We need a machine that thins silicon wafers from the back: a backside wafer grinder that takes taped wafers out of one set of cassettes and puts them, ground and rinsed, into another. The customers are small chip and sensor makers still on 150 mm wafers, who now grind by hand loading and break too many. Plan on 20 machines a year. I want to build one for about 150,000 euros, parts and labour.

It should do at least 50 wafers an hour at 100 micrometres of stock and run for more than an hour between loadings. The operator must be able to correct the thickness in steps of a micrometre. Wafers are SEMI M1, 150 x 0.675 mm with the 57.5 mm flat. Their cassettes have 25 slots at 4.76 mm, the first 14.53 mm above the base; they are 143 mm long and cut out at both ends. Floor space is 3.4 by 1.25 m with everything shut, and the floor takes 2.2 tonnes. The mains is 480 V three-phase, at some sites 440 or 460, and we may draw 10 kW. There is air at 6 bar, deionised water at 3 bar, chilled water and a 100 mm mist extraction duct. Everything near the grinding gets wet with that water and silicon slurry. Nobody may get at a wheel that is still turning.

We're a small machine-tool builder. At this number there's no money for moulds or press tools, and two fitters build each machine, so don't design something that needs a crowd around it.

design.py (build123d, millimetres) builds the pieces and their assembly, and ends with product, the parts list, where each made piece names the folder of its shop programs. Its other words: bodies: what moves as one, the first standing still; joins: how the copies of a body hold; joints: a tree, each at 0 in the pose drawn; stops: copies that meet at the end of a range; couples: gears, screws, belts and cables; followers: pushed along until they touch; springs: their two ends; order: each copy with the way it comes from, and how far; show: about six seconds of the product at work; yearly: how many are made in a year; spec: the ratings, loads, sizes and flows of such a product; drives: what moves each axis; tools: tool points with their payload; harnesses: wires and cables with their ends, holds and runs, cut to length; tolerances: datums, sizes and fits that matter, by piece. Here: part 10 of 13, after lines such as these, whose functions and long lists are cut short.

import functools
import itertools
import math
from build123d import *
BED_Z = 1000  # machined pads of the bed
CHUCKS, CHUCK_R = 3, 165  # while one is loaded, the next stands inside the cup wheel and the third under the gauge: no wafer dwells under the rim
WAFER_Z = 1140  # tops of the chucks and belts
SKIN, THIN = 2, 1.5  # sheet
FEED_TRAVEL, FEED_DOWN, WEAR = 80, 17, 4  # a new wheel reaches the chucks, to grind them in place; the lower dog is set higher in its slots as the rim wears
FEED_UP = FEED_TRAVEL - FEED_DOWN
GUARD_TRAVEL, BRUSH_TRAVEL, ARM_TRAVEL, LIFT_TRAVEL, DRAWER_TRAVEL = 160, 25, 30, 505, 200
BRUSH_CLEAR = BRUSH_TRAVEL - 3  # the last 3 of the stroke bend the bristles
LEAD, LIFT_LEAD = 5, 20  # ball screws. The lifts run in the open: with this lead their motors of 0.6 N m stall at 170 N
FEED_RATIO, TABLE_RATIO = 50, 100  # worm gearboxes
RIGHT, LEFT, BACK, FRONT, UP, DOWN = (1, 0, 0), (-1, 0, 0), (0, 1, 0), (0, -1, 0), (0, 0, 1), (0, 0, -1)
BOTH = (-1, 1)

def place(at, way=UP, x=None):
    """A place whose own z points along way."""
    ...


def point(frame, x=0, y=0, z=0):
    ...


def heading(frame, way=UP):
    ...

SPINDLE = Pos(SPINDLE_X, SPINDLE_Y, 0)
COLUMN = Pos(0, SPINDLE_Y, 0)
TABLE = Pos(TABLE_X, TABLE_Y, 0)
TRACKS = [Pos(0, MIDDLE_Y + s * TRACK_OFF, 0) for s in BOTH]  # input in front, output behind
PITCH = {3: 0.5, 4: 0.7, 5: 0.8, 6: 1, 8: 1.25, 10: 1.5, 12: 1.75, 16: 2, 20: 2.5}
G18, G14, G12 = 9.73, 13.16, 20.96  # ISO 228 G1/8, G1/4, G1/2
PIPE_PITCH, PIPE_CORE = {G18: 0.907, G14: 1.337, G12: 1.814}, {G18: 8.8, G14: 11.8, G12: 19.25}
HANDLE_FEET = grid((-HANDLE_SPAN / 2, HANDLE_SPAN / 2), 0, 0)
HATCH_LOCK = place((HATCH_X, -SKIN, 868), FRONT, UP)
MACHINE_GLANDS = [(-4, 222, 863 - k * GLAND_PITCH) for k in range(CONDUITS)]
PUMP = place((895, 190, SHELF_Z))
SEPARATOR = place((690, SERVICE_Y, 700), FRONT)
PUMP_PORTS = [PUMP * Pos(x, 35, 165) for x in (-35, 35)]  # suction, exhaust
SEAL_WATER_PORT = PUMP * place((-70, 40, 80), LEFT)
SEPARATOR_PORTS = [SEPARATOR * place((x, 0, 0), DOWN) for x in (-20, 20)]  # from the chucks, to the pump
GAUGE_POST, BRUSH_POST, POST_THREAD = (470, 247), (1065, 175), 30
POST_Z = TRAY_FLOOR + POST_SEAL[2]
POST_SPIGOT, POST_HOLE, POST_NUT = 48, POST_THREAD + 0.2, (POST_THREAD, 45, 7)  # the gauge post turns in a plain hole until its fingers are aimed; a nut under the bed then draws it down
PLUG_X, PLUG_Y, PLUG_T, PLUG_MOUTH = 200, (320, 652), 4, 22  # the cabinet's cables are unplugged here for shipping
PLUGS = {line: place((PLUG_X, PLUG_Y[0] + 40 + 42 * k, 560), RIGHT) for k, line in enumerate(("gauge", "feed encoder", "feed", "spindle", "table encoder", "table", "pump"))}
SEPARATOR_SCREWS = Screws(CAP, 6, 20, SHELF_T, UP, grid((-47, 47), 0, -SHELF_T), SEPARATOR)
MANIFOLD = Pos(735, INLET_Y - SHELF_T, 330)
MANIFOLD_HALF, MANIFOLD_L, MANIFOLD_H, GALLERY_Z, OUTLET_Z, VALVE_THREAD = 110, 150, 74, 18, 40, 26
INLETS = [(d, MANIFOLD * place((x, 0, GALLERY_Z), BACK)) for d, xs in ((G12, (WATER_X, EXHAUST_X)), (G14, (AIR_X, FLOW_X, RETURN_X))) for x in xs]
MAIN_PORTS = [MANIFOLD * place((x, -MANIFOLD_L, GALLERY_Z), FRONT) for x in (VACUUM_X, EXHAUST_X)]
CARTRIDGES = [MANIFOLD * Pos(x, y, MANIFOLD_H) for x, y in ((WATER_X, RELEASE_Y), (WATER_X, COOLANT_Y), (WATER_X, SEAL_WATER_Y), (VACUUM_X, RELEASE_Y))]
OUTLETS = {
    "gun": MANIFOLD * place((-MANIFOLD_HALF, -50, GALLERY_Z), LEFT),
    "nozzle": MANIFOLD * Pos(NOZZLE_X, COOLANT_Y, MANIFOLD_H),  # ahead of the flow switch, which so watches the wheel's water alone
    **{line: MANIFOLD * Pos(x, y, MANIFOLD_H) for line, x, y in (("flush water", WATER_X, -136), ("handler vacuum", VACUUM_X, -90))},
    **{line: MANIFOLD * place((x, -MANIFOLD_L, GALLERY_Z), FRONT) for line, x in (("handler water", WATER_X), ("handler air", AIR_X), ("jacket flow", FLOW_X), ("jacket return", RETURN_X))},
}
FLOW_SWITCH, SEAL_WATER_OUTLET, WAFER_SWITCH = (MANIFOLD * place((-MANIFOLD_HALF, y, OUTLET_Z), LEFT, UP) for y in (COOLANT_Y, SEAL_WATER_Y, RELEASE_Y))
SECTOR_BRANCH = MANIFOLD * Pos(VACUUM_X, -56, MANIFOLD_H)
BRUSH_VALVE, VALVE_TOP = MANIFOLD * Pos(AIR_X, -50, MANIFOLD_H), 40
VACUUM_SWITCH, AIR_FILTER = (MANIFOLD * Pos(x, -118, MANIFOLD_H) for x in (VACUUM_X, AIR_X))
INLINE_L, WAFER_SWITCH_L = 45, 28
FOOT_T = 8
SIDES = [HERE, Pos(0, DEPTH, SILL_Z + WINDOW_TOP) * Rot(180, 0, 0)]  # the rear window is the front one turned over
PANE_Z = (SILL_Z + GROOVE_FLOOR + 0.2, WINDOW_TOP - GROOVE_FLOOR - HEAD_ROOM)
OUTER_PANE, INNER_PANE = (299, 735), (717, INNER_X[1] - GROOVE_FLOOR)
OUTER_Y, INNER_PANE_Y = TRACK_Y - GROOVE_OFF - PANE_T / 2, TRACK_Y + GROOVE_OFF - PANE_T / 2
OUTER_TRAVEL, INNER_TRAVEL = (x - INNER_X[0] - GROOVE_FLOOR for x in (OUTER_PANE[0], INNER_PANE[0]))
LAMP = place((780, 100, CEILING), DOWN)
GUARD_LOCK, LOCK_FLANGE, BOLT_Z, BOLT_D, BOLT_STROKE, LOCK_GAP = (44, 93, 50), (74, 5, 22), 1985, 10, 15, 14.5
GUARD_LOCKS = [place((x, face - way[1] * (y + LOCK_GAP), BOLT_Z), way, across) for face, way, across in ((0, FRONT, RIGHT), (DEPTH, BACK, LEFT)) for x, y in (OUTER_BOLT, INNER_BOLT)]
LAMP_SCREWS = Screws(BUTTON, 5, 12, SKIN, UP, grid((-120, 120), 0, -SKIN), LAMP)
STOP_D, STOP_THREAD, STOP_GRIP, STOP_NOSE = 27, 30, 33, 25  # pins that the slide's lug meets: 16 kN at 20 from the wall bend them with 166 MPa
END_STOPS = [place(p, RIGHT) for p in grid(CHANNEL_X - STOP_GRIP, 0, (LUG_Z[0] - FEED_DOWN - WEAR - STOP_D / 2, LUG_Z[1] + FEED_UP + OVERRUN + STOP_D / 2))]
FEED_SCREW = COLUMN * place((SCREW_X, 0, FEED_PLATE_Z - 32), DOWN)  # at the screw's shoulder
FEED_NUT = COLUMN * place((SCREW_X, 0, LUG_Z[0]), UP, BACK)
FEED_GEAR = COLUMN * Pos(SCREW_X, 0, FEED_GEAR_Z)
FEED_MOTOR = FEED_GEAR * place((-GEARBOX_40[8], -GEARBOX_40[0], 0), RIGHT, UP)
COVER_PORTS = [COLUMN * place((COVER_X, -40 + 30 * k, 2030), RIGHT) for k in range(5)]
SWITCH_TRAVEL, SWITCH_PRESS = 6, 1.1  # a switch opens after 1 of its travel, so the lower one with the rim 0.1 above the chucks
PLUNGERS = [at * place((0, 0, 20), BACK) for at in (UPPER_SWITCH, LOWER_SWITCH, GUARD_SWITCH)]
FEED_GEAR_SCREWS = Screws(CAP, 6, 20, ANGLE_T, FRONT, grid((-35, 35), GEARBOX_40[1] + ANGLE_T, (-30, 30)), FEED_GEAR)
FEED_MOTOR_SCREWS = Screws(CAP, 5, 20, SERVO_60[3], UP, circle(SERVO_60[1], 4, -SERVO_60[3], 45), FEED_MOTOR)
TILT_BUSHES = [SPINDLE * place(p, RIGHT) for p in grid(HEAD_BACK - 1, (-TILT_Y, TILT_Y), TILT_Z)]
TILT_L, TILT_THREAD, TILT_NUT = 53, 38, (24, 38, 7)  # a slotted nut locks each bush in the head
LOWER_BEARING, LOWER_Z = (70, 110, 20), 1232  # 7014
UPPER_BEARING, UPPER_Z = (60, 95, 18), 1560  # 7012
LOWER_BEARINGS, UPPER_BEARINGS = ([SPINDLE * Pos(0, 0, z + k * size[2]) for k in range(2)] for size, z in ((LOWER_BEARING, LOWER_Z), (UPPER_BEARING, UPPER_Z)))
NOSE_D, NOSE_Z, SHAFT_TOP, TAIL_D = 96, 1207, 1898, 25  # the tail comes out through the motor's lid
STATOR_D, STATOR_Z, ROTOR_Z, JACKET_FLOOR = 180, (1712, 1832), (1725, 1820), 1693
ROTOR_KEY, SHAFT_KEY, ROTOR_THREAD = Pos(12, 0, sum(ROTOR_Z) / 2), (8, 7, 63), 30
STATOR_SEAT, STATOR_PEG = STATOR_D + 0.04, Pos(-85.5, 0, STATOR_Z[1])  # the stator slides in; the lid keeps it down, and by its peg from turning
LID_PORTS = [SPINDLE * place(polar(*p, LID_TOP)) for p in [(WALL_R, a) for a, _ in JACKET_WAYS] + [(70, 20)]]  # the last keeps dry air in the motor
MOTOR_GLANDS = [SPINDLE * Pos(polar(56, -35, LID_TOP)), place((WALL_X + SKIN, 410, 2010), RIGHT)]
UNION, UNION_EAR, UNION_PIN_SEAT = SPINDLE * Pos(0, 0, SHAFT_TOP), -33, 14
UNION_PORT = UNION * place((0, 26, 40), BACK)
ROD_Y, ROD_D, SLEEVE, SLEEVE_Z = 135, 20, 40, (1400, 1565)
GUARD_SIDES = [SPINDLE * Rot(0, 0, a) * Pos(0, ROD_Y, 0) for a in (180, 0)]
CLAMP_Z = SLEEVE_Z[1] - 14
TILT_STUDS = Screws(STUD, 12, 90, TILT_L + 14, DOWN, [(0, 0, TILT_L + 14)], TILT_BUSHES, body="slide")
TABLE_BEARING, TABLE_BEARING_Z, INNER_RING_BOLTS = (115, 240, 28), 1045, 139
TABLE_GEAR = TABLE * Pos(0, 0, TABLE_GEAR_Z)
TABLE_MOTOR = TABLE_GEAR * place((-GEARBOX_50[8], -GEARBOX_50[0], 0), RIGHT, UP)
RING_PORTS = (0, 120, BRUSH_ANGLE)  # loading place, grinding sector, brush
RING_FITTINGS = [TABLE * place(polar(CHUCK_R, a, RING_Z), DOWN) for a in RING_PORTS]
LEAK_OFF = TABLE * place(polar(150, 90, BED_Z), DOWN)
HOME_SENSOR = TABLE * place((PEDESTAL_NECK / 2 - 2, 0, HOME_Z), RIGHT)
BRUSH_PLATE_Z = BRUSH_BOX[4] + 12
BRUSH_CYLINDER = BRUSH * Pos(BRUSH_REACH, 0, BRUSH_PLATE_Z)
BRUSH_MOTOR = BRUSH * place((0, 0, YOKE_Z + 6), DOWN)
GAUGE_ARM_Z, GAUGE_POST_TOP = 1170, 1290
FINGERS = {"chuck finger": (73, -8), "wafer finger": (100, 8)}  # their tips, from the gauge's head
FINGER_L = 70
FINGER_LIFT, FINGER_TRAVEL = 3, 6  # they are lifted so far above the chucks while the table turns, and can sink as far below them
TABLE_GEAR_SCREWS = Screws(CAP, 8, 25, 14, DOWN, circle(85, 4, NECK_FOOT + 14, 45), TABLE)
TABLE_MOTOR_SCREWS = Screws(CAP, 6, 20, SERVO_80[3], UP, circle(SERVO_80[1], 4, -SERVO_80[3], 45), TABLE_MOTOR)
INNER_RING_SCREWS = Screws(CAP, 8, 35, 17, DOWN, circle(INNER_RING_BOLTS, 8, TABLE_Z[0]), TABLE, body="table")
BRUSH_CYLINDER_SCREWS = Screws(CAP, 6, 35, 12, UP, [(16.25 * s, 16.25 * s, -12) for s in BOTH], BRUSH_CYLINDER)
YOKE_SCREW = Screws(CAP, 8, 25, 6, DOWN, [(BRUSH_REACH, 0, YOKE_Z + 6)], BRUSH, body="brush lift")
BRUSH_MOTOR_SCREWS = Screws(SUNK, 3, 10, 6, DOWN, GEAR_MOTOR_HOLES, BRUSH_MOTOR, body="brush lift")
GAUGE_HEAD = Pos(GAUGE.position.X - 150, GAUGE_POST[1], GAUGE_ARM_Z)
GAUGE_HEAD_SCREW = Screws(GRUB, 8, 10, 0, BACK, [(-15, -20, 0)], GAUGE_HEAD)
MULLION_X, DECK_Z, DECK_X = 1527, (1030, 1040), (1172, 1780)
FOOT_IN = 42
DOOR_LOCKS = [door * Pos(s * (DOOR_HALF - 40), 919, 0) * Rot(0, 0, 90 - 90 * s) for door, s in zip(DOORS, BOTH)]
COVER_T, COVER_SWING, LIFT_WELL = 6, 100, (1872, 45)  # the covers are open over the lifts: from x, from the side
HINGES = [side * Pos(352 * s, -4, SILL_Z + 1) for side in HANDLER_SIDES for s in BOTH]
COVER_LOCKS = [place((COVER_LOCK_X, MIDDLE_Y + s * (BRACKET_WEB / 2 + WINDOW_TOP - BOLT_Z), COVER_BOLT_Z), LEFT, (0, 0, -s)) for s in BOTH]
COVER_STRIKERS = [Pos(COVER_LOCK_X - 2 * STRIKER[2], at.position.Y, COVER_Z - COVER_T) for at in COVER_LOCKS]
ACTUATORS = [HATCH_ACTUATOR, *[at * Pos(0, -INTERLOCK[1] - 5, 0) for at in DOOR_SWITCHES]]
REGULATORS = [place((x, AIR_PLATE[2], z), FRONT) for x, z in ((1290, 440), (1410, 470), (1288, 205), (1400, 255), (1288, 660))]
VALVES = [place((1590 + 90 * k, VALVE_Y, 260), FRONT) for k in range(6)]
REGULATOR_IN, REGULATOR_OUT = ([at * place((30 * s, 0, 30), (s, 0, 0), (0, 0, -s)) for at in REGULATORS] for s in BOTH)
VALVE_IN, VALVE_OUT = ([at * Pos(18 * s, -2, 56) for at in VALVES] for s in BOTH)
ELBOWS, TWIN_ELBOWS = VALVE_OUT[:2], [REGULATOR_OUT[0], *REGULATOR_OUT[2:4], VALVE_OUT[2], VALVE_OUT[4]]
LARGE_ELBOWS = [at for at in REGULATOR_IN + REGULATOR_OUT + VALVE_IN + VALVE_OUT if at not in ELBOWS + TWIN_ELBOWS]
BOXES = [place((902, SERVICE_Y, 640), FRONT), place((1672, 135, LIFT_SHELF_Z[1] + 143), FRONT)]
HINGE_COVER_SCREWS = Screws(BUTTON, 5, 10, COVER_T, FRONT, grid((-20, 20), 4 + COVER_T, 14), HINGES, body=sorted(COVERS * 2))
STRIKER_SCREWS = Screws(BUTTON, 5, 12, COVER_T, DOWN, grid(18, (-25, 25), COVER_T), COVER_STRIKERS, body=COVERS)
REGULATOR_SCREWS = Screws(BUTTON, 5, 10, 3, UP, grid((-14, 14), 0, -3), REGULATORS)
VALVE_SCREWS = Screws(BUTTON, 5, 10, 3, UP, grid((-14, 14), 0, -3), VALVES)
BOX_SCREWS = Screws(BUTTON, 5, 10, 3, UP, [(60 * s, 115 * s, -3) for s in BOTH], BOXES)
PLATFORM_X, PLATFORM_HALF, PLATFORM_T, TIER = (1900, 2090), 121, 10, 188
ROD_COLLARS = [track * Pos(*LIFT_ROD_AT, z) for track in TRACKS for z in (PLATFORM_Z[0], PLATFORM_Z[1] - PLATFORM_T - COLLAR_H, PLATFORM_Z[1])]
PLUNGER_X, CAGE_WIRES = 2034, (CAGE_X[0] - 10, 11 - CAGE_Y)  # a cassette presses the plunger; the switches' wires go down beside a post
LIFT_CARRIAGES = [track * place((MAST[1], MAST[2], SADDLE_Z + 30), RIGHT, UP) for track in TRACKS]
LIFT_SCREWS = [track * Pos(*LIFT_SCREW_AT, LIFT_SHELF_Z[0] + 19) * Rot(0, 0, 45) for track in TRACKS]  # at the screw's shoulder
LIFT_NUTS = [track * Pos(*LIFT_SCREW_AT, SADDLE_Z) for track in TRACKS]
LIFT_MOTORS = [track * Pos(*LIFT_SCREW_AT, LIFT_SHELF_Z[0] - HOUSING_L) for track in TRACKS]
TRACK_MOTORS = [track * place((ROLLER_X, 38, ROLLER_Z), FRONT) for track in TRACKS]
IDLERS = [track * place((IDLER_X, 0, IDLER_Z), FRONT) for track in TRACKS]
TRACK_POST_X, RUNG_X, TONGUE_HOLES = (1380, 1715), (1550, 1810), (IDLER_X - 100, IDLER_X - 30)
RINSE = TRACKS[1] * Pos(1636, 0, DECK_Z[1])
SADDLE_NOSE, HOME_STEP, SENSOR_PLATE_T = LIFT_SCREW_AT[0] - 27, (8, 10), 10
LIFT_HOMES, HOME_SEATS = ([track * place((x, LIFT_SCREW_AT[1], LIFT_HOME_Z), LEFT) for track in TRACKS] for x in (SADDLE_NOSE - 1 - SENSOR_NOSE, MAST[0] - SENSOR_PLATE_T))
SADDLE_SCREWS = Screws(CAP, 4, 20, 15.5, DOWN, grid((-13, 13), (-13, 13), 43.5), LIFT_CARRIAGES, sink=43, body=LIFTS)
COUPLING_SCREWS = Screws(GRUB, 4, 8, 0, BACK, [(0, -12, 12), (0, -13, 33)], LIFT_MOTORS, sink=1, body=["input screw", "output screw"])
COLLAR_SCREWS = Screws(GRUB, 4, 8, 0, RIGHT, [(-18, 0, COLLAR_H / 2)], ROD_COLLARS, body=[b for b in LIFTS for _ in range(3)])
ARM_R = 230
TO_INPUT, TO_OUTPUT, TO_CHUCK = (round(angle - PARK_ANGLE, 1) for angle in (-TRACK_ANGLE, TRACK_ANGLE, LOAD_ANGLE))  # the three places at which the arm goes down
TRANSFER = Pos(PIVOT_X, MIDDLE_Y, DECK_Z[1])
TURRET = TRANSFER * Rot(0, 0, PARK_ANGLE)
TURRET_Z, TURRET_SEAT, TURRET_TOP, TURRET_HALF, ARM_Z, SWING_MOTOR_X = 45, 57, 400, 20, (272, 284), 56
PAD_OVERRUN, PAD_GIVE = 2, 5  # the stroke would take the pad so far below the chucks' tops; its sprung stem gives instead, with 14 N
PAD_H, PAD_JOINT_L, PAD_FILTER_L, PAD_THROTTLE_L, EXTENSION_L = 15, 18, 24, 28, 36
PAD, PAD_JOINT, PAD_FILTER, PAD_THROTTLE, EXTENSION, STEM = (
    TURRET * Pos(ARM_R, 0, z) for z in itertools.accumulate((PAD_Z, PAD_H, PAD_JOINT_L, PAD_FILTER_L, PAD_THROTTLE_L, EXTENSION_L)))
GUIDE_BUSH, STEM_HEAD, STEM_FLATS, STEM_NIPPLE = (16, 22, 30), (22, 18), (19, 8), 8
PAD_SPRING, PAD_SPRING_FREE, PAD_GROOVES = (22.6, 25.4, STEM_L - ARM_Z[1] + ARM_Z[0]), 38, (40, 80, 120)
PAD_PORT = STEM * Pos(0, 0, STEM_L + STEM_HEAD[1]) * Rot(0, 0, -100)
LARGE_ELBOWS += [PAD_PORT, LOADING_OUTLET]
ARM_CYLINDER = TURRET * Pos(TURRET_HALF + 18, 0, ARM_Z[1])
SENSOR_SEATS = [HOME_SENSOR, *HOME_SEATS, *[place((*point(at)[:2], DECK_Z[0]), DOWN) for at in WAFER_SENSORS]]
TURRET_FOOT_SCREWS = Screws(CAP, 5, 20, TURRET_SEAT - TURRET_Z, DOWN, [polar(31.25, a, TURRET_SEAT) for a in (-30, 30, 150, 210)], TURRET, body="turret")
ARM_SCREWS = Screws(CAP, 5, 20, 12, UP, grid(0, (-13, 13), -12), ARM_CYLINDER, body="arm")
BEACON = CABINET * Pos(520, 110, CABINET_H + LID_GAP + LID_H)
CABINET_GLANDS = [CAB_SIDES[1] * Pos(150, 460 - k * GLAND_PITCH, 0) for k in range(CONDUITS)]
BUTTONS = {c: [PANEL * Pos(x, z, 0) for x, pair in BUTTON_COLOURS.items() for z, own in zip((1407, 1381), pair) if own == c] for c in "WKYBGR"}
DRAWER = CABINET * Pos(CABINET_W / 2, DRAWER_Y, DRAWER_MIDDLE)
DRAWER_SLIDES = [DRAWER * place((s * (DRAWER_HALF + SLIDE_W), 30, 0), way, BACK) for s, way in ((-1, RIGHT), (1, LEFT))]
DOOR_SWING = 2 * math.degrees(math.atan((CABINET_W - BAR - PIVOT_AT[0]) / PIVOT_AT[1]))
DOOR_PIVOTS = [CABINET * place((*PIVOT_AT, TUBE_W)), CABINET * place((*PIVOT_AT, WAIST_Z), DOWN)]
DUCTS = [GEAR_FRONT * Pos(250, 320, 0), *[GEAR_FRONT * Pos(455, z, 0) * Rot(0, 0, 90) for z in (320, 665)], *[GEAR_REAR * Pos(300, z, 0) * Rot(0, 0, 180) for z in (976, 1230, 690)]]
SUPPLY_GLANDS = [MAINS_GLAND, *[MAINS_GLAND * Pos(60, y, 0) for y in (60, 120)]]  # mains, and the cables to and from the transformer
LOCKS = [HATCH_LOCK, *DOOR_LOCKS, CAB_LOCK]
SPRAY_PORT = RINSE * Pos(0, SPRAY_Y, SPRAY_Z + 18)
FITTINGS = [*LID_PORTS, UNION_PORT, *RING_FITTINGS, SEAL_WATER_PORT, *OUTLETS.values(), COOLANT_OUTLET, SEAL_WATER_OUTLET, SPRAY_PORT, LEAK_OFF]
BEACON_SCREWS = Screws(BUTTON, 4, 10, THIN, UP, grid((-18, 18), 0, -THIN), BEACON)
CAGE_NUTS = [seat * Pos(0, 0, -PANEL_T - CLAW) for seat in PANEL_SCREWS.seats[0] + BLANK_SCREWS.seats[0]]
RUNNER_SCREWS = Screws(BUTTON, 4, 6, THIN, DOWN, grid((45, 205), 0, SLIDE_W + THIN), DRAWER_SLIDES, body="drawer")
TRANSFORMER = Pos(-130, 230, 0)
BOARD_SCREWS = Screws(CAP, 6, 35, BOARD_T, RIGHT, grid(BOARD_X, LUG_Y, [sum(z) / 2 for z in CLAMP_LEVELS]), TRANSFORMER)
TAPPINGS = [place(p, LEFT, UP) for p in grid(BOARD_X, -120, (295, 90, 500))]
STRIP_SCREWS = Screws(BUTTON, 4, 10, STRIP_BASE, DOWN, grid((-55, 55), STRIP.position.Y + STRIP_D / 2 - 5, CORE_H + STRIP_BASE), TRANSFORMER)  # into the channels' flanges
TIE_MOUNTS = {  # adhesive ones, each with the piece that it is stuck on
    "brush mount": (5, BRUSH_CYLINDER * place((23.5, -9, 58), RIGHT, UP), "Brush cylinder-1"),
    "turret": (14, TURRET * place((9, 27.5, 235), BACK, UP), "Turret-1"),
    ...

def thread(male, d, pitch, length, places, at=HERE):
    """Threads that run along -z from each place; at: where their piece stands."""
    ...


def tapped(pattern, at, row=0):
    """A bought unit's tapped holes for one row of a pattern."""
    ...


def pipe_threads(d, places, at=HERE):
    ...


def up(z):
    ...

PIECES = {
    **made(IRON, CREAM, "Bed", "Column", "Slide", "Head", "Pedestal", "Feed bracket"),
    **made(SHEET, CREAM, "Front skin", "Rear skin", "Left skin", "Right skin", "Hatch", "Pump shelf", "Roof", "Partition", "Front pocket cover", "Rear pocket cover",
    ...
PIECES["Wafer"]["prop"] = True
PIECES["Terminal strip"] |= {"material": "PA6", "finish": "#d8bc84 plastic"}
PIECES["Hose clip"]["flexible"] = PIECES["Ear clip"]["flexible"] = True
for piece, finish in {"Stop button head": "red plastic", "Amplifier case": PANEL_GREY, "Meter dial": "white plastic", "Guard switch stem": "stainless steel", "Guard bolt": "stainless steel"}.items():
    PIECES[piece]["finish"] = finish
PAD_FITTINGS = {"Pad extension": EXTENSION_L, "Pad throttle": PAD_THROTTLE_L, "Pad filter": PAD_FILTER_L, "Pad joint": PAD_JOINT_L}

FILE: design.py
for piece, threads in {
    "Bed": thread(False, POST_THREAD, 1.5, 30, [Pos(*BRUSH_POST, BED_Z)]),
    "Manifold": [t for d, at in INLETS for t in pipe_threads(d, [at], MANIFOLD)] + pipe_threads(G12, MAIN_PORTS, MANIFOLD)
    + pipe_threads(G18, [*OUTLETS.values(), SECTOR_BRANCH, WAFER_SWITCH, FLOW_SWITCH, SEAL_WATER_OUTLET, VACUUM_SWITCH, AIR_FILTER, BRUSH_VALVE], MANIFOLD) + thread(False, 16, 1, VALVE_THREAD + 2, CARTRIDGES, MANIFOLD),
    "Cartridge valve": thread(True, 16, 1, VALVE_THREAD, up(0)),
    **dict.fromkeys(("Push-in fitting", "Y fitting", "Vacuum switch", "Brush valve"), thread(True, G18, PIPE_PITCH[G18], 6, up(0))),
    **dict.fromkeys(("Flow switch", "Seal air filter"), thread(True, G18, PIPE_PITCH[G18], 6, up(0)) + pipe_threads(G18, up(INLINE_L))),
    "Wafer switch": thread(True, G18, PIPE_PITCH[G18], 6, up(0)) + pipe_threads(G14, up(WAFER_SWITCH_L)),
    "Large fitting": thread(True, G12, PIPE_PITCH[G12], 10, up(0)),
    **dict.fromkeys(("Elbow fitting", "Large elbow", "Twin elbow"), thread(True, G14, PIPE_PITCH[G14], 8, up(0))),
    "Feed-through": thread(True, 25, 1.5, 10, up(0)),
    "Plug plate": thread(False, 25, 1.5, PLUG_T, PLUGS.values()),
    "Vacuum pump": pipe_threads(G12, PUMP_PORTS, PUMP) + pipe_threads(G18, [SEAL_WATER_PORT], PUMP),
    "Machine mount": thread(True, 16, 2, 100, up(100)),
    "Gland plate": thread(False, 25, 1.5, 4, [place(p, LEFT) for p in MACHINE_GLANDS]),
    "Conduit gland": thread(True, 25, 1.5, 10, up(0)),
    "Gland bar": [t for d, row in ((25, CABINET_GLANDS), (20, SUPPLY_GLANDS)) for t in thread(False, d, 1.5, 6, [at * Pos(0, 0, -THIN) for at in row], CABINET_GLANDS[0])],
    "Bow handle": thread(False, 5, 0.8, 12, [place(p, DOWN) for p in HANDLE_FEET]),
    "Lock barrel": thread(True, 19, 1, 19, up(0)),
    "Barrel nut": thread(False, 19, 1, 4, up(4)),
    **dict.fromkeys(("Hose elbow", "Grease nipple"), thread(True, 12, 1, 16, up(0))),
    "Water separator": tapped(SEPARATOR_SCREWS, SEPARATOR) + pipe_threads(G12, SEPARATOR_PORTS, SEPARATOR),
    "Terminal box": tapped(BOX_SCREWS, BOXES[0]),
    "Lamp": tapped(LAMP_SCREWS, LAMP),
    "Slide": [t for row in range(len(TILT_BUSHES)) for t in tapped(TILT_STUDS, COLUMN, row)],
    "Feed ball screw": thread(True, 20, 1, 15, up(-55)),
    "Lift ball screw": thread(True, 12, 1, 12, up(-30)),
    "Spindle shaft": thread(True, 70, 2, 18, up(LOWER_Z + 2 * LOWER_BEARING[2] + 21)) + thread(True, 60, 2, 18, up(UPPER_Z + 2 * UPPER_BEARING[2] + 21))
    + thread(True, ROTOR_THREAD, 1.5, 9, up(ROTOR_Z[1] + 10)) + thread(False, 16, 1.5, 20, up(SHAFT_TOP)),
    "Lock nut M12": thread(False, 12, 1, 8, up(8)),
    "Lock nut M20": thread(False, 20, 1, 10, up(10)),
    "Spindle stator": thread(False, 4, PITCH[4], 6, [STATOR_PEG]),
    "Lock nut M60": thread(False, 60, 2, 16, up(16)),
    "Lock nut M70": thread(False, 70, 2, 18, up(18)),
    "Union rotor": thread(True, 16, 1.5, 16, up(0)),
    "Column": thread(False, STOP_THREAD, 1.5, STOP_GRIP, [at * Pos(0, 0, STOP_GRIP) for at in END_STOPS]),
    "Feed stop": thread(True, STOP_THREAD, 1.5, STOP_GRIP - 3, up(STOP_GRIP)),
    "Feed gearbox case": tapped(FEED_GEAR_SCREWS, FEED_GEAR) + tapped(FEED_MOTOR_SCREWS, FEED_GEAR),
    "Table gearbox case": tapped(TABLE_GEAR_SCREWS, TABLE_GEAR) + tapped(TABLE_MOTOR_SCREWS, TABLE_GEAR),
    "Table bearing inner ring": tapped(INNER_RING_SCREWS, TABLE * Pos(0, 0, TABLE_BEARING_Z)),
    "Bulkhead union": thread(True, 14, 1, 18, up(0)),
    "Cable gland": thread(True, 20, 1.5, 8, up(0)),
    "Cable gland nut": thread(False, 20, 1.5, 5, up(5)),
    "Port bar": thread(False, 14, 1, 6, [at * Pos(0, 0, -SKIN) for at in COVER_PORTS], COVER_PORTS[2]),
    "Wheel flange": thread(False, 20, 1.5, 20, up(NOSE_Z)),
    "Water spreader": thread(True, 20, 1.5, 13, up(16)),
    "Pedestal": thread(False, 12, 1, 11, [HOME_SENSOR], TABLE) + pipe_threads(G18, [LEAK_OFF], TABLE),
    **dict.fromkeys(("Home sensor", "Wafer sensor"), thread(True, 12, 1, 55, up(15))),
    "Sensor plate": thread(False, 12, 1, SENSOR_PLATE_T, HOME_SEATS[:1], TRACKS[0]),
    **dict.fromkeys(("Low platform", "Middle platform", "Top platform"), thread(False, 8, 1, PLATFORM_T, [Pos(PLUNGER_X, 0, 0)])),
    "Cassette switch": thread(True, 8, 1, PLATFORM_T - 1, up(0)),
    "Deck": thread(False, 12, 1, DECK_Z[1] - DECK_Z[0], SENSOR_SEATS[3:]),
    "Tray outlet": thread(True, 20, 1.5, 14, up(0)),
    "Panel nut": thread(False, 12, 1, 4, up(4)),
    "Motor lid": pipe_threads(G18, LID_PORTS, SPINDLE) + thread(False, 20, 1.5, 20, MOTOR_GLANDS[:1], SPINDLE),
    "Union housing": pipe_threads(G18, [UNION_PORT], UNION),
    "Distributor": pipe_threads(G18, RING_FITTINGS, TABLE),
    "Spray block": pipe_threads(G18, [SPRAY_PORT], RINSE),
    "Head": thread(False, 24, 1.5, 29, [at * Pos(0, 0, 30) for at in TILT_BUSHES], SPINDLE),
    "Tilt bush": thread(True, 24, 1.5, TILT_THREAD, up(TILT_THREAD)),
    "Guard sleeve": thread(False, 8, 1.25, 10, [place((0, SLEEVE / 2, CLAMP_Z), BACK)]),
    "Tommy screw": thread(True, 8, 1.25, 18, up(18)),
    "Brush post": thread(True, POST_THREAD, 1.5, 21, up(-4)) + thread(True, POST_THREAD, 1.5, 9, up(BRUSH_PLATE_Z + 9 - POST_Z)),
    "Lock nut M30": thread(False, POST_THREAD, 1.5, 7, up(7)),
    "Gauge post": thread(True, POST_THREAD, 1.5, 16, up(16 - POST_SPIGOT)) + thread(False, 12, 1.75, 15, up(GAUGE_POST_TOP - POST_Z)),
    "Coolant nozzle": thread(True, 12, 1.75, 14, up(0)),
    "Gauge head": tapped(GAUGE_HEAD_SCREW, GAUGE_HEAD),
    "Brush cylinder": tapped(BRUSH_CYLINDER_SCREWS, BRUSH_CYLINDER),
    "Brush piston": tapped(YOKE_SCREW, BRUSH_CYLINDER),
    "Gear motor case": tapped(BRUSH_MOTOR_SCREWS, BRUSH_MOTOR),
    "Brush spindle": thread(True, 10, 1.5, 11, up(WAFER_Z + BRUSH_CLEAR + 25)),
    "Brush": thread(False, 10, 1.5, 16, up(28)),
    "Foot plate": thread(False, 12, 1.75, FOOT_T, [Pos(FOOT_IN, FOOT_IN, 0)]),
    "Levelling foot": thread(True, 12, 1.75, 50, up(78)),
    "Hinge moving leaf": tapped(HINGE_COVER_SCREWS, HINGES[0]),
    **dict.fromkeys(("Filter regulator", "Pressure regulator"), tapped(REGULATOR_SCREWS, REGULATORS[0]) + thread(False, G14, PIPE_PITCH[G14], 10, [REGULATOR_IN[0], REGULATOR_OUT[0]], REGULATORS[0])),
    **dict.fromkeys(("Solenoid valve", "Air valve"), tapped(VALVE_SCREWS, VALVES[0]) + thread(False, G14, PIPE_PITCH[G14], 10, [VALVE_IN[0], VALVE_OUT[0]], VALVES[0])),
    "Rest post end": thread(False, 10, 1.5, FOOT_T, up(FOOT_T)),
    "Cover rest": thread(True, 10, 1.5, 9, up(-3)),
    "Coupling": tapped(COUPLING_SCREWS, LIFT_MOTORS[0]),
    "Rod collar": tapped(COLLAR_SCREWS, ROD_COLLARS[0]),
    "Lift carriage": tapped(SADDLE_SCREWS, LIFT_CARRIAGES[0]),
    "Swing table flange": tapped(TURRET_FOOT_SCREWS, TURRET),
    "Arm piston": tapped(ARM_SCREWS, ARM_CYLINDER),
    "Suction stem": thread(True, G18, PIPE_PITCH[G18], STEM_NIPPLE - 2, up(-2)) + pipe_threads(G14, [PAD_PORT], STEM),
    **{name: thread(True, G18, PIPE_PITCH[G18], 6, up(0)) + pipe_threads(G18, up(length)) for name, length in PAD_FITTINGS.items()},
    "Suction pad": pipe_threads(G18, up(PAD_H)),
    "Beacon": tapped(BEACON_SCREWS, BEACON),
    "Shoulder screw": thread(True, 5, 0.8, 6, up(0)),
    "Cage nut": thread(False, 5, 0.8, 5, up(-SKIN)),
    "Stop button body": thread(True, 22, 1, 12, up(0)),
    "Stop button nut": thread(False, 22, 1, 6, up(6)),
    "Slide runner": tapped(RUNNER_SCREWS, DRAWER_SLIDES[0]),
    "Transformer core": tapped(BOARD_SCREWS, TRANSFORMER) + tapped(STRIP_SCREWS, TRANSFORMER),
    "Cover striker": tapped(STRIKER_SCREWS, COVER_STRIKERS[0]),
    "Level switch": thread(True, 12, 1, 13, up(0)),
    "Lock nut M24": thread(False, 24, 1.5, TILT_NUT[2], up(TILT_NUT[2])),
}.items():
    PIECES[piece]["threads"] = threads


# ================================================================ bodies, joins and joints
def nth(k, *pieces):
    return [f"{piece}-{k}" for piece in pieces]


def one(*pieces):
    return nth(1, *pieces)


def every(count, *pieces, of=1):
    """The copies 1 to count of each piece, or the next such run."""
    return [f"{piece}-{(of - 1) * count + k + 1}" for piece in pieces for k in range(count)]


def fittings(*places):
    return [f"Push-in fitting-{FITTINGS.index(at) + 1}" for at in places]


def handler_rails(k):
    """The low rail and the top rail of one side."""
    return every(4, "Handler rail")[k - 1::2]


def track_bushes(k):
    """The idler's bush of one track, and then its rungs."""
    return every(1 + len(RUNG_X), "Track bush", of=k)


def mounts(*names):
    return [f"Tie mount-{list(TIE_MOUNTS).index(name) + 1}" for name in names]


def elbow(at):
    name, row = next(kind for kind in (("Elbow fitting", ELBOWS), ("Large elbow", LARGE_ELBOWS), ("Twin elbow", TWIN_ELBOWS)) if at in kind[1])
    return f"{name}-{row.index(at) + 1}"


def join(how, firsts, seconds):
    """Joins the copies pair by pair, or each of the firsts to a single second."""
    return [[a, b, how] for a, b in zip(firsts, seconds * len(firsts))]


def joint(name, kind, on, moves, at, axis=UP, **more):
    return {"name": name, "type": kind, "on": on, "moves": moves, "at": point(at), "axis": heading(at, axis), **more}


FACES, ENDS, LOCKED = ((1, "front"), (2, "rear")), ((1, "input"), (2, "output")), ("hatch", "front door", "rear door", "cabinet door")
BUTTON_NAMES = [copy for name, c in zip(("White", "Black", "Yellow", "Blue", "Green", "Red"), BUTTONS) for copy in every(len(BUTTONS[c]), f"{name} button")]
FASCIA_UNITS = one("Status display", "Thickness display", "Keypad", "Key switch")
PANEL_UNITS = BUTTON_NAMES + one("Hour meter", "Fault lamp", "Speed knob", "Preset counter")
RAIL_UNITS = [one("Terminal row"), one("Isolator", "Earth terminal") + every(4, "Circuit breaker"), every(3, "Contactor", "Stepper driver") + one("Safety relay", "Standstill monitor")]
VALVE_UNITS = every(2, "Air valve") + every(4, "Solenoid valve")
CLINCHED = {sheet: [f"Clinch nut M5-{k}" for k in row] for sheet, row in (("Partition", (1, 2, 3, 4)), ("Left rack cheek", (5, 6, 7)), ("Right rack cheek", (8, 9, 10)), ("Roof", (11, 12, 13)))}

BODIES = {
    "frame": one("Bed"),
    "slide": one("Slide", "Feed ball nut", "Way apron", "Head", "Rating plate", "Spindle housing", "Bearing cap", "Motor ring", "Motor jacket", "Motor lid", "Spindle stator", "Union housing",
                 "Cable gland", "Preload spring", "Guard switch") + every(2, "Dowel pin", of=2)
    + every(3, "Port seal") + every(2, "Sleeve seal", "Trip dog", "Lower bearing outer ring", "Upper bearing outer ring", "Guard rod", "Rod bracket") + every(4, "Feed carriage", "Tilt bush", "Lock nut M24", "Nut M12") + fittings(*LID_PORTS, UNION_PORT),
    "feed screw": one("Feed ball screw", "Feed support rings", "Lock nut M20", "Feed key", "Feed gearbox output"),
    "feed motor": one("Feed gearbox input", "Feed motor shaft"),
    "spindle": one("Spindle shaft", "Lock nut M70", "Lock nut M60", "Spindle rotor", "V-ring", "Union rotor", "Wheel flange", "Wheel body", "Diamond rim", "Water spreader", "Drive pin")
    + every(2, "Lower bearing inner ring", "Upper bearing inner ring") + nth(2, "Shaft key", "Lock nut M30") + nth(CHUCKS + 1, "Face seal"),
    "guard": one("Guard wall", "Guard top", "Corner flap", "Corner flap strip") + every(2, "Guard sleeve", "Tommy screw", "Long flap", "Long flap strip"),
    "table": one("Table", "Table shaft", "Shaft key", "Table bearing inner ring", "Table gearbox output", "Wafer") + nth(2, "Drive pin") + every(CHUCKS, "Chuck", "Porous plate", "Face seal"),
    "table motor": one("Table gearbox input", "Table motor shaft"),
    "brush lift": one("Brush piston", "Brush yoke") + nth(3, "Gear motor case"),
    "brush": one("Brush spindle", "Brush") + nth(3, "Gear motor shaft"),
    "turret": one("Swing table flange", "Turret foot", "Turret", "Arm cylinder") + mounts("turret"),
    "arm": one("Arm piston", "Transfer arm", "Pad spring") + nth(2, "Guide bush"),
    "pad": one("Suction stem", *PAD_FITTINGS, "Suction pad") + [elbow(PAD_PORT)],
    "upper limit": nth(1, "Limit plunger"),
    "lower limit": nth(2, "Limit plunger"),
    "guard switch": one("Guard switch stem", "Trip collar"),
    **{finger: nth(k, "Gauge finger") for k, finger in enumerate(FINGERS, 1)},
    "hatch": one("Hatch", "Interlock actuator") + every(2, "Bow handle"),
    "cabinet door": one("Cabinet door", "Door stiffener"),
    "drawer": one("Drawer box", "Drawer front", "Drawer lock") + every(2, "Slide runner") + nth(9, "Bow handle"),
}
JOINTS = [
    joint("feed", "slide", "frame", "slide", FEED_NUT, range=[-FEED_DOWN, FEED_UP]),
    joint("feed screw", "hinge", "frame", "feed screw", FEED_SCREW),
    joint("feed motor", "hinge", "frame", "feed motor", FEED_MOTOR),
    joint("spindle", "hinge", "slide", "spindle", LOWER_BEARINGS[0]),
    joint("guard", "slide", "slide", "guard", GUARD_SIDES[0] * Pos(0, 0, CLAMP_Z), range=[-GUARD_TRAVEL, 0], holds_by=one("Tommy screw", "Guard rod")),
    joint("table", "hinge", "frame", "table", TABLE * Pos(0, 0, TABLE_BEARING_Z)),
    joint("table motor", "hinge", "frame", "table motor", TABLE_MOTOR),
    joint("brush lift", "slide", "frame", "brush lift", BRUSH_CYLINDER, range=[-BRUSH_TRAVEL, 0]),
    joint("brush", "hinge", "brush lift", "brush", BRUSH_MOTOR),
    joint("swing", "hinge", "frame", "turret", TRANSFER, range=[TO_INPUT, TO_CHUCK]),
    joint("arm lift", "slide", "turret", "arm", ARM_CYLINDER, range=[-ARM_TRAVEL, 0], after={"swing": TO_INPUT, "pad": PAD_OVERRUN}),
    joint("pad", "slide", "arm", "pad", TURRET * Pos(ARM_R, 0, ARM_Z[0]), range=[0, PAD_GIVE]),
    joint("upper limit", "slide", "frame", "upper limit", PLUNGERS[0], DOWN, range=[0, SWITCH_TRAVEL]),
    joint("lower limit", "slide", "frame", "lower limit", PLUNGERS[1], DOWN, range=[0, SWITCH_TRAVEL]),
    joint("guard switch", "slide", "slide", "guard switch", PLUNGERS[2], range=[0, SWITCH_TRAVEL]),
    *[joint(finger, "slide", "frame", finger, GAUGE_HEAD * Pos(x - FINGER_L + 7, y, 0), range=[-FINGER_TRAVEL, 0]) for finger, (x, y) in FINGERS.items()],
    joint("hatch", "slide", "frame", "hatch", HATCH_LOCK, range=[0, 150], comes_out=True, after={"hatch lock": 90}),
    joint("cabinet door", "hinge", "frame", "cabinet door", DOOR_PIVOTS[0], range=[0, round(DOOR_SWING, 1)], after={"cabinet door lock": 90}, holds_by="hand"),
    joint("drawer", "slide", "frame", "drawer", DRAWER, FRONT, range=[0, DRAWER_TRAVEL]),
]
STOPS = [
    {"joint": "pad", "at": 0, "between": one("Suction stem") + nth(2, "Guide bush")},
    {"joint": "pad", "at": PAD_GIVE, "between": one("Pad extension") + nth(2, "Guide bush")},
    {"joint": "guard", "at": 0, "between": one("Guard sleeve", "Rod bracket")},
    {"joint": "guard", "at": -GUARD_TRAVEL, "between": one("Guard sleeve", "Guard rod")},
    *[{"joint": "drawer", "at": at, "between": one("Slide runner", "Slide channel")} for at in (0, DRAWER_TRAVEL)],
]
FOLLOWERS = [
    {"joint": "upper limit", "between": nth(1, "Limit plunger", "Trip dog"), "toward": -1},
    {"joint": "lower limit", "between": nth(2, "Limit plunger", "Trip dog"), "toward": -1},
    {"joint": "guard switch", "between": one("Trip collar", "Guard top"), "toward": -1},
]
SPRINGS = [{"copy": "Pad spring-1", "from": ["pad", point(STEM)], "to": ["arm", point(STEM, z=PAD_SPRING[2])]}]
COUPLES = [
    {"follows": "feed screw", "drive": "feed", "ratio": 360 / LEAD, "between": one("Feed ball screw", "Feed ball nut"), "unit": True},
    {"follows": "feed motor", "drive": "feed screw", "ratio": FEED_RATIO, "between": one("Feed gearbox input", "Feed gearbox output"), "unit": True},
    {"follows": "table motor", "drive": "table", "ratio": TABLE_RATIO, "between": one("Table gearbox input", "Table gearbox output"), "unit": True},
]
DRIVES = [
    {"joint": "feed", "by": one("Feed motor case", "Feed motor shaft"), "rated": 10000, "peak": 16000, "speed": 5, "brake": True},
    {"joint": "spindle", "by": one("Spindle stator", "Spindle rotor"), "rated": 20, "peak": 30, "speed": 2560 * 6, "brake": False},
    {"joint": "table", "by": one("Table motor case", "Table motor shaft"), "rated": 55, "peak": 110, "speed": 180, "brake": False},
    {"joint": "brush lift", "by": one("Brush cylinder", "Brush piston"), "rated": 400, "peak": 480, "speed": 50, "brake": False},
    {"joint": "brush", "by": nth(3, "Gear motor case", "Gear motor shaft"), "rated": 0.35, "peak": 1, "speed": 600, "brake": False},
    {"joint": "swing", "by": one("Swing table case", "Swing table flange"), "rated": 9, "peak": 9, "speed": 120, "brake": False},
    {"joint": "arm lift", "by": one("Arm cylinder", "Arm piston"), "rated": 140, "peak": 180, "speed": 100, "brake": False},
    *[{"joint": finger, "by": one("Gauge head") + BODIES[finger], "rated": 2, "peak": 3, "speed": 20, "brake": False} for finger in FINGERS],
]
JOINS = [
    *join("press", every(2, "Locating pin"), one("Front skin")),
    *join("weld", one("Lock keeper"), one("Front skin")),
    *join("weld", one("Tray collar", "Drain pipe"), one("Tray")),
    *join("weld", every(4, "Hood foot"), every(4, "Hood post")),
    *join("weld", nth(3, "Hood tie") * 2, every(2, "Hood post")),
    *join("snap", every(3, "Recessed pull"), one("Side panel")),
    *join("snap", nth(4, "Recessed pull"), one("Inner panel")),
    *join("glue", one("Slide wiper", "Rating plate", "Spray bar"), one("Feed cover", "Head", "Spray block")),
    *join("clamp", every(2, "Ear clip") + one("Hose elbow", "Rinse gun"), one("Gun hose")),
    *join("press", every(2, "Dowel pin", of=2) + one("V-ring") + every(2, "Guide bush"), one("Slide", "Motor lid", "Spindle shaft", "Brush plate", "Transfer arm")),
    *join("press", every(2, "Drive pin"), one("Spindle shaft", "Table shaft")),
    *join("press", every(2, "Dowel pin"), one("Bed")),
    *[row for sheet, nuts in CLINCHED.items() for row in join("press", nuts, one(sheet))],
    *join("glue", every(2, "Way seal"), one("Partition")),
    *join("weld", nth(2, "Drain pipe"), one("Inlet panel")),
    *join("clamp", every(2, "Hose clip") + every(2, "Drain pipe"), one("Drain hose")),
    *[row for k in (1, 4) for row in join("weld", every(2, "Riser"), nth(k, "Hood tie"))],
    *join("glue", every(len(GUARD_LOCKS), "Pane striker", "Pile strip"), nth(1, "Outer pane", "Inner pane") + nth(2, "Outer pane", "Inner pane")),
    *join("glue", every(len(ACTUATORS), "Interlock actuator"), one("Hatch", "Front handler door", "Rear handler door", "Front smoked cover", "Rear smoked cover")),
    *join("glue", one("Diamond rim"), one("Wheel body")),
    *join("glue", mounts(*TIE_MOUNTS), [copy for *_, copy in TIE_MOUNTS.values()]),
    *join("weld", one("Guard wall") + every(2, "Guard sleeve"), one("Guard top")),
    *join("glue", every(CHUCKS, "Porous plate"), every(CHUCKS, "Chuck")),
    *join("rests", one("Wafer"), one("Chuck")),
    *join("press", every(2, "Wafer stop"), one("Deck")),
    *join("rests", one("Rinse hood"), one("Rinse tray")),
    *join("snap", every(len(TAPPINGS), "Tapping terminal"), one("Tapping board")),
    *join("glue", one("Deck") + nth(4, "Track post"), one("Rinse tray")),
    *join("weld", every(2, "Splash skirt"), every(2, "Sill rail")),
    *join("glue", every(4, "Hinge plate"), one(*["Front smoked cover"] * 2, *["Rear smoked cover"] * 2)),
    *join("press", every(len(RING_PORTS), "Hose plug"), one("Pedestal")),
    *join("press", every(3, "Distributor pin"), one("Pedestal")),
    *join("weld", one("Brush cover lid"), one("Brush cover")),
    *join("weld", every(2, "Rest post end"), one("Rest post")),
    *join("snap", every(len(DUCTS), "Wire duct"), one("Mounting plate")),
    *join("weld", every(4, "Foot plate"), [f"Handler post-{k}" for k in (1, 3, 4, 2)]),
    *join("glue", every(4, "Door magnet"), every(4, "Small tab")),
    *join("weld", nth(5, "Small tab"), one("Mullion")),
    *join("weld", one("Rack header"), nth(2, "Cabinet tie")),
    *join("weld", every(2, "Cabinet rail", of=2), one("Cable tray")),
    *join("glue", one("Name plate", "Number plate"), one("Cabinet left side")),
    *join("snap", FASCIA_UNITS, one("Fascia")),
    *join("snap", every(len(CAGE_NUTS), "Cage nut"), one(*["Left rack cheek" if at.position.X < DRAWER.position.X else "Right rack cheek" for at in CAGE_NUTS])),
    *join("weld", one("Door stiffener"), one("Cabinet door")),
    *join("snap", PANEL_UNITS, one("Control panel")),
    *join("snap", one("Drawer lock"), one("Drawer front")),
    *join("snap", every(2, "Filter fan") + one("Main handle"), one("Cabinet back")),
    *[row for plate in ("Mounting plate", "Driver board") for row in join("snap", every(4, "Board support"), one(plate))],
    *[row for k, units in enumerate(RAIL_UNITS, 1) for row in join("snap", units + every(2, "End stop", of=k), nth(k, "DIN rail"))],
    *join("weld", nth(4, "Cabinet tie") + one("Cabinet waist") + every(2, "Cabinet rail") + nth(2, "Cabinet tie", "Panel lug") + nth(5, "Foot plate"), one("Cabinet post")),
    *join("weld", one("Cabinet tie", "Panel lug") + every(2, "Cabinet rail") + nth(3, "Cabinet tie") + nth(6, "Panel lug") + nth(8, "Panel lug", "Foot plate"), nth(2, "Cabinet post")),
    *join("weld", nth(4, "Cabinet tie") + one("Cabinet waist") + nth(2, "Cabinet tie") + every(2, "Cabinet rail", of=2) + nth(3, "Panel lug") + nth(6, "Foot plate"), nth(3, "Cabinet post")),
    *join("weld", one("Cabinet tie") + every(2, "Cabinet rail", of=2) + nth(3, "Cabinet tie") + nth(4, "Panel lug") + nth(5, "Panel lug") + nth(7, "Panel lug", "Foot plate"), nth(4, "Cabinet post")),
]

for k, face in FACES:
    side, outer, inner, cover, door = SIDES[k - 1], f"{face} outer pane", f"{face} inner pane", f"{face} cover", f"{face} door"
    BODIES[outer] = nth(k, "Outer pane", "Pane stile") + nth(6 + k, "Bow handle") + nth(2 * k - 1, "Pane striker", "Pile strip") + every(2, "Pane washer", of=k)
    BODIES[inner] = nth(k, "Inner pane") + nth(2 * k, "Pane striker", "Pile strip")
    BODIES[cover] = one(f"{face.title()} smoked cover") + every(2, "Hinge moving leaf", "Hinge plate", of=k) + nth(k, "Cover striker")
    BODIES[door] = one(f"{face.title()} handler door") + every(2, "Bow handle", of=k + 1) + nth(1 + k, "Interlock actuator")
    for n, bolt in ((2 * k - 1, f"{outer} bolt"), (2 * k, f"{inner} bolt"), (len(GUARD_LOCKS) + k, f"{cover} bolt")):
        BODIES[bolt] = nth(n, "Guard bolt")
        JOINTS.append(joint(bolt, "slide", "frame", bolt, (GUARD_LOCKS + COVER_LOCKS)[n - 1], DOWN, range=[0, BOLT_STROKE]))
        DRIVES.append({"joint": bolt, "by": nth(n, "Guard lock", "Guard bolt"), "rated": 5, "peak": 10, "speed": 100, "brake": False})
    JOINTS += [
        joint(outer, "slide", "frame", outer, side * Pos(OUTER_PANE[0], OUTER_Y, PANE_Z[0]), LEFT, range=[0, OUTER_TRAVEL], after={f"{outer} bolt": BOLT_STROKE}),
        joint(inner, "slide", "frame", inner, side * Pos(INNER_PANE[0], INNER_PANE_Y, PANE_Z[0]), LEFT, range=[0, INNER_TRAVEL], after={f"{pane} bolt": BOLT_STROKE for pane in (outer, inner)}),
        joint(cover, "hinge", "frame", cover, HINGES[2 * k - 1], RIGHT, range=[0, COVER_SWING], after={f"{cover} bolt": BOLT_STROKE}, holds_by=nth(2 * k, "Hinge moving leaf", "Hinge fixed leaf")),
        joint(door, "slide", "frame", door, DOOR_LOCKS[k - 1], range=[0, 150], loose=True, after={f"{door} lock": 90}),
    ]
    STOPS += [
        {"joint": outer, "at": 0, "between": nth(k, "Outer pane", "Pane stop")},
        {"joint": outer, "at": OUTER_TRAVEL, "between": nth(k, "Outer pane") + nth(2 * k - 1, "Window jamb")},
        {"joint": inner, "at": 0, "between": nth(k, "Inner pane") + nth(2 * k, "Window jamb")},
        {"joint": inner, "at": INNER_TRAVEL, "between": nth(k, "Inner pane") + nth(2 * k - 1, "Window jamb")},
        {"joint": cover, "at": 0, "between": one(f"{face.title()} smoked cover", "Cover rest")},
        {"joint": cover, "at": COVER_SWING, "between": nth(2 * k, "Hinge moving leaf", "Hinge fixed leaf")},
    ]
    JOINS += [
        *join("weld", nth(k, "Sill rail", "Top rail") + ["Hood tie-1", "Hood tie-4"], nth(k, "Hood post")),
        *join("weld", nth(k, "Sill rail", "Top rail") + ["Hood tie-2", "Hood tie-5"], nth(k + 2, "Hood post")),
        *join("weld", nth(k, "Sill rail", "Top rail"), nth(k, "Hood mid post")),
        *join("glue", nth(k, "Pane stile", "Pane stop"), nth(k, "Outer pane") + nth(2 * k - 1, "Window track")),
        *join("weld", handler_rails(k) + every(2, "End tie", of=2) + one("Long bearer"), nth(k, "Handler post")),
        *join("weld", handler_rails(k) + nth(k, "Ledge") + every(2, "End tie") + every(2, "Brace", of=k), nth(k + 2, "Handler post")),
        *join("weld", handler_rails(k) + nth(k, "Ledge") + one("Short bearer"), nth(k, "Mullion")),
        *join("weld", every(2, "Brace", "Small tab", of=k) + nth(k, "Wide tab") + nth(k + 2, "Wide tab"), nth(k, "Ledge") + [handler_rails(k)[top] for top in (1, 0, 1, 1, 1)]),
    ]

for k, door in enumerate(LOCKED, 1):
    BODIES[door] += nth(k, "Lock barrel", "Barrel nut")
    BODIES[f"{door} lock"] = nth(k, "Lock cam")
    JOINTS.append(joint(f"{door} lock", "hinge", door, f"{door} lock", LOCKS[k - 1], range=[0, 90], holds_by=nth(k, "Lock cam", "Lock barrel")))

for k, end in ENDS:
    lift, screw, roller, idler = (f"{end} {part}" for part in ("lift", "screw", "roller", "idler"))
    BODIES[lift] = nth(k, "Lift saddle", "Lift carriage", "Lift ball nut", "Lift rod", "Low platform", "Middle platform", "Top platform") + every(4, "Cage post", of=k) + every(6, "Cassette guide", of=k) + every(3, "Rod collar", "Cassette switch", of=k)
    BODIES[screw] = nth(k, "Lift ball screw", "Lift support rings", "Lock nut M12", "Steady bearing inner ring", "Coupling", "Lift motor shaft")
    BODIES[roller] = nth(k, "Drive roller", "Gear motor shaft")
    BODIES[idler] = nth(k, "Idler axle") + every(2, "Idler pulley", of=k)
    JOINTS += [
        joint(lift, "slide", "frame", lift, LIFT_NUTS[k - 1], range=[-LIFT_TRAVEL, 0]),
        joint(screw, "hinge", "frame", screw, LIFT_SCREWS[k - 1], DOWN),
        joint(roller, "hinge", "frame", roller, TRACK_MOTORS[k - 1]),
        joint(idler, "hinge", "frame", idler, IDLERS[k - 1]),
    ]
    COUPLES += [
        {"follows": screw, "drive": lift, "ratio": 360 / LIFT_LEAD, "between": nth(k, "Lift ball screw", "Lift ball nut"), "unit": True},
        {"follows": idler, "drive": roller, "between": nth(2 * k - 1, "Idler pulley") + nth(k, "Drive roller"), "belt": f"Belt-{2 * k - 1}"},
    ]
    DRIVES += [
        {"joint": lift, "by": nth(k, "Lift motor case", "Lift motor shaft"), "rated": 150, "peak": 170, "speed": 50, "brake": True},
        {"joint": roller, "by": nth(k, "Gear motor case", "Gear motor shaft"), "rated": 0.35, "peak": 1, "speed": 600, "brake": False},
    ]
    JOINS += join("press", track_bushes(k)[:1], nth(k, "Track tongue")) + join("press", every(2, "Idler pulley", of=k), nth(k, "Idler axle"))
    JOINS += join("press", nth(k, "Steady bearing inner ring"), nth(k, "Lift ball screw"))
    JOINS += join("press", nth(2 + k, "Drive pin"), nth(k, "Roller angle")) + join("press", every(6, "Cassette guide", of=k), [f"{level} platform-{k}" for level in ("Low", "Middle", "Top") for _ in BOTH])
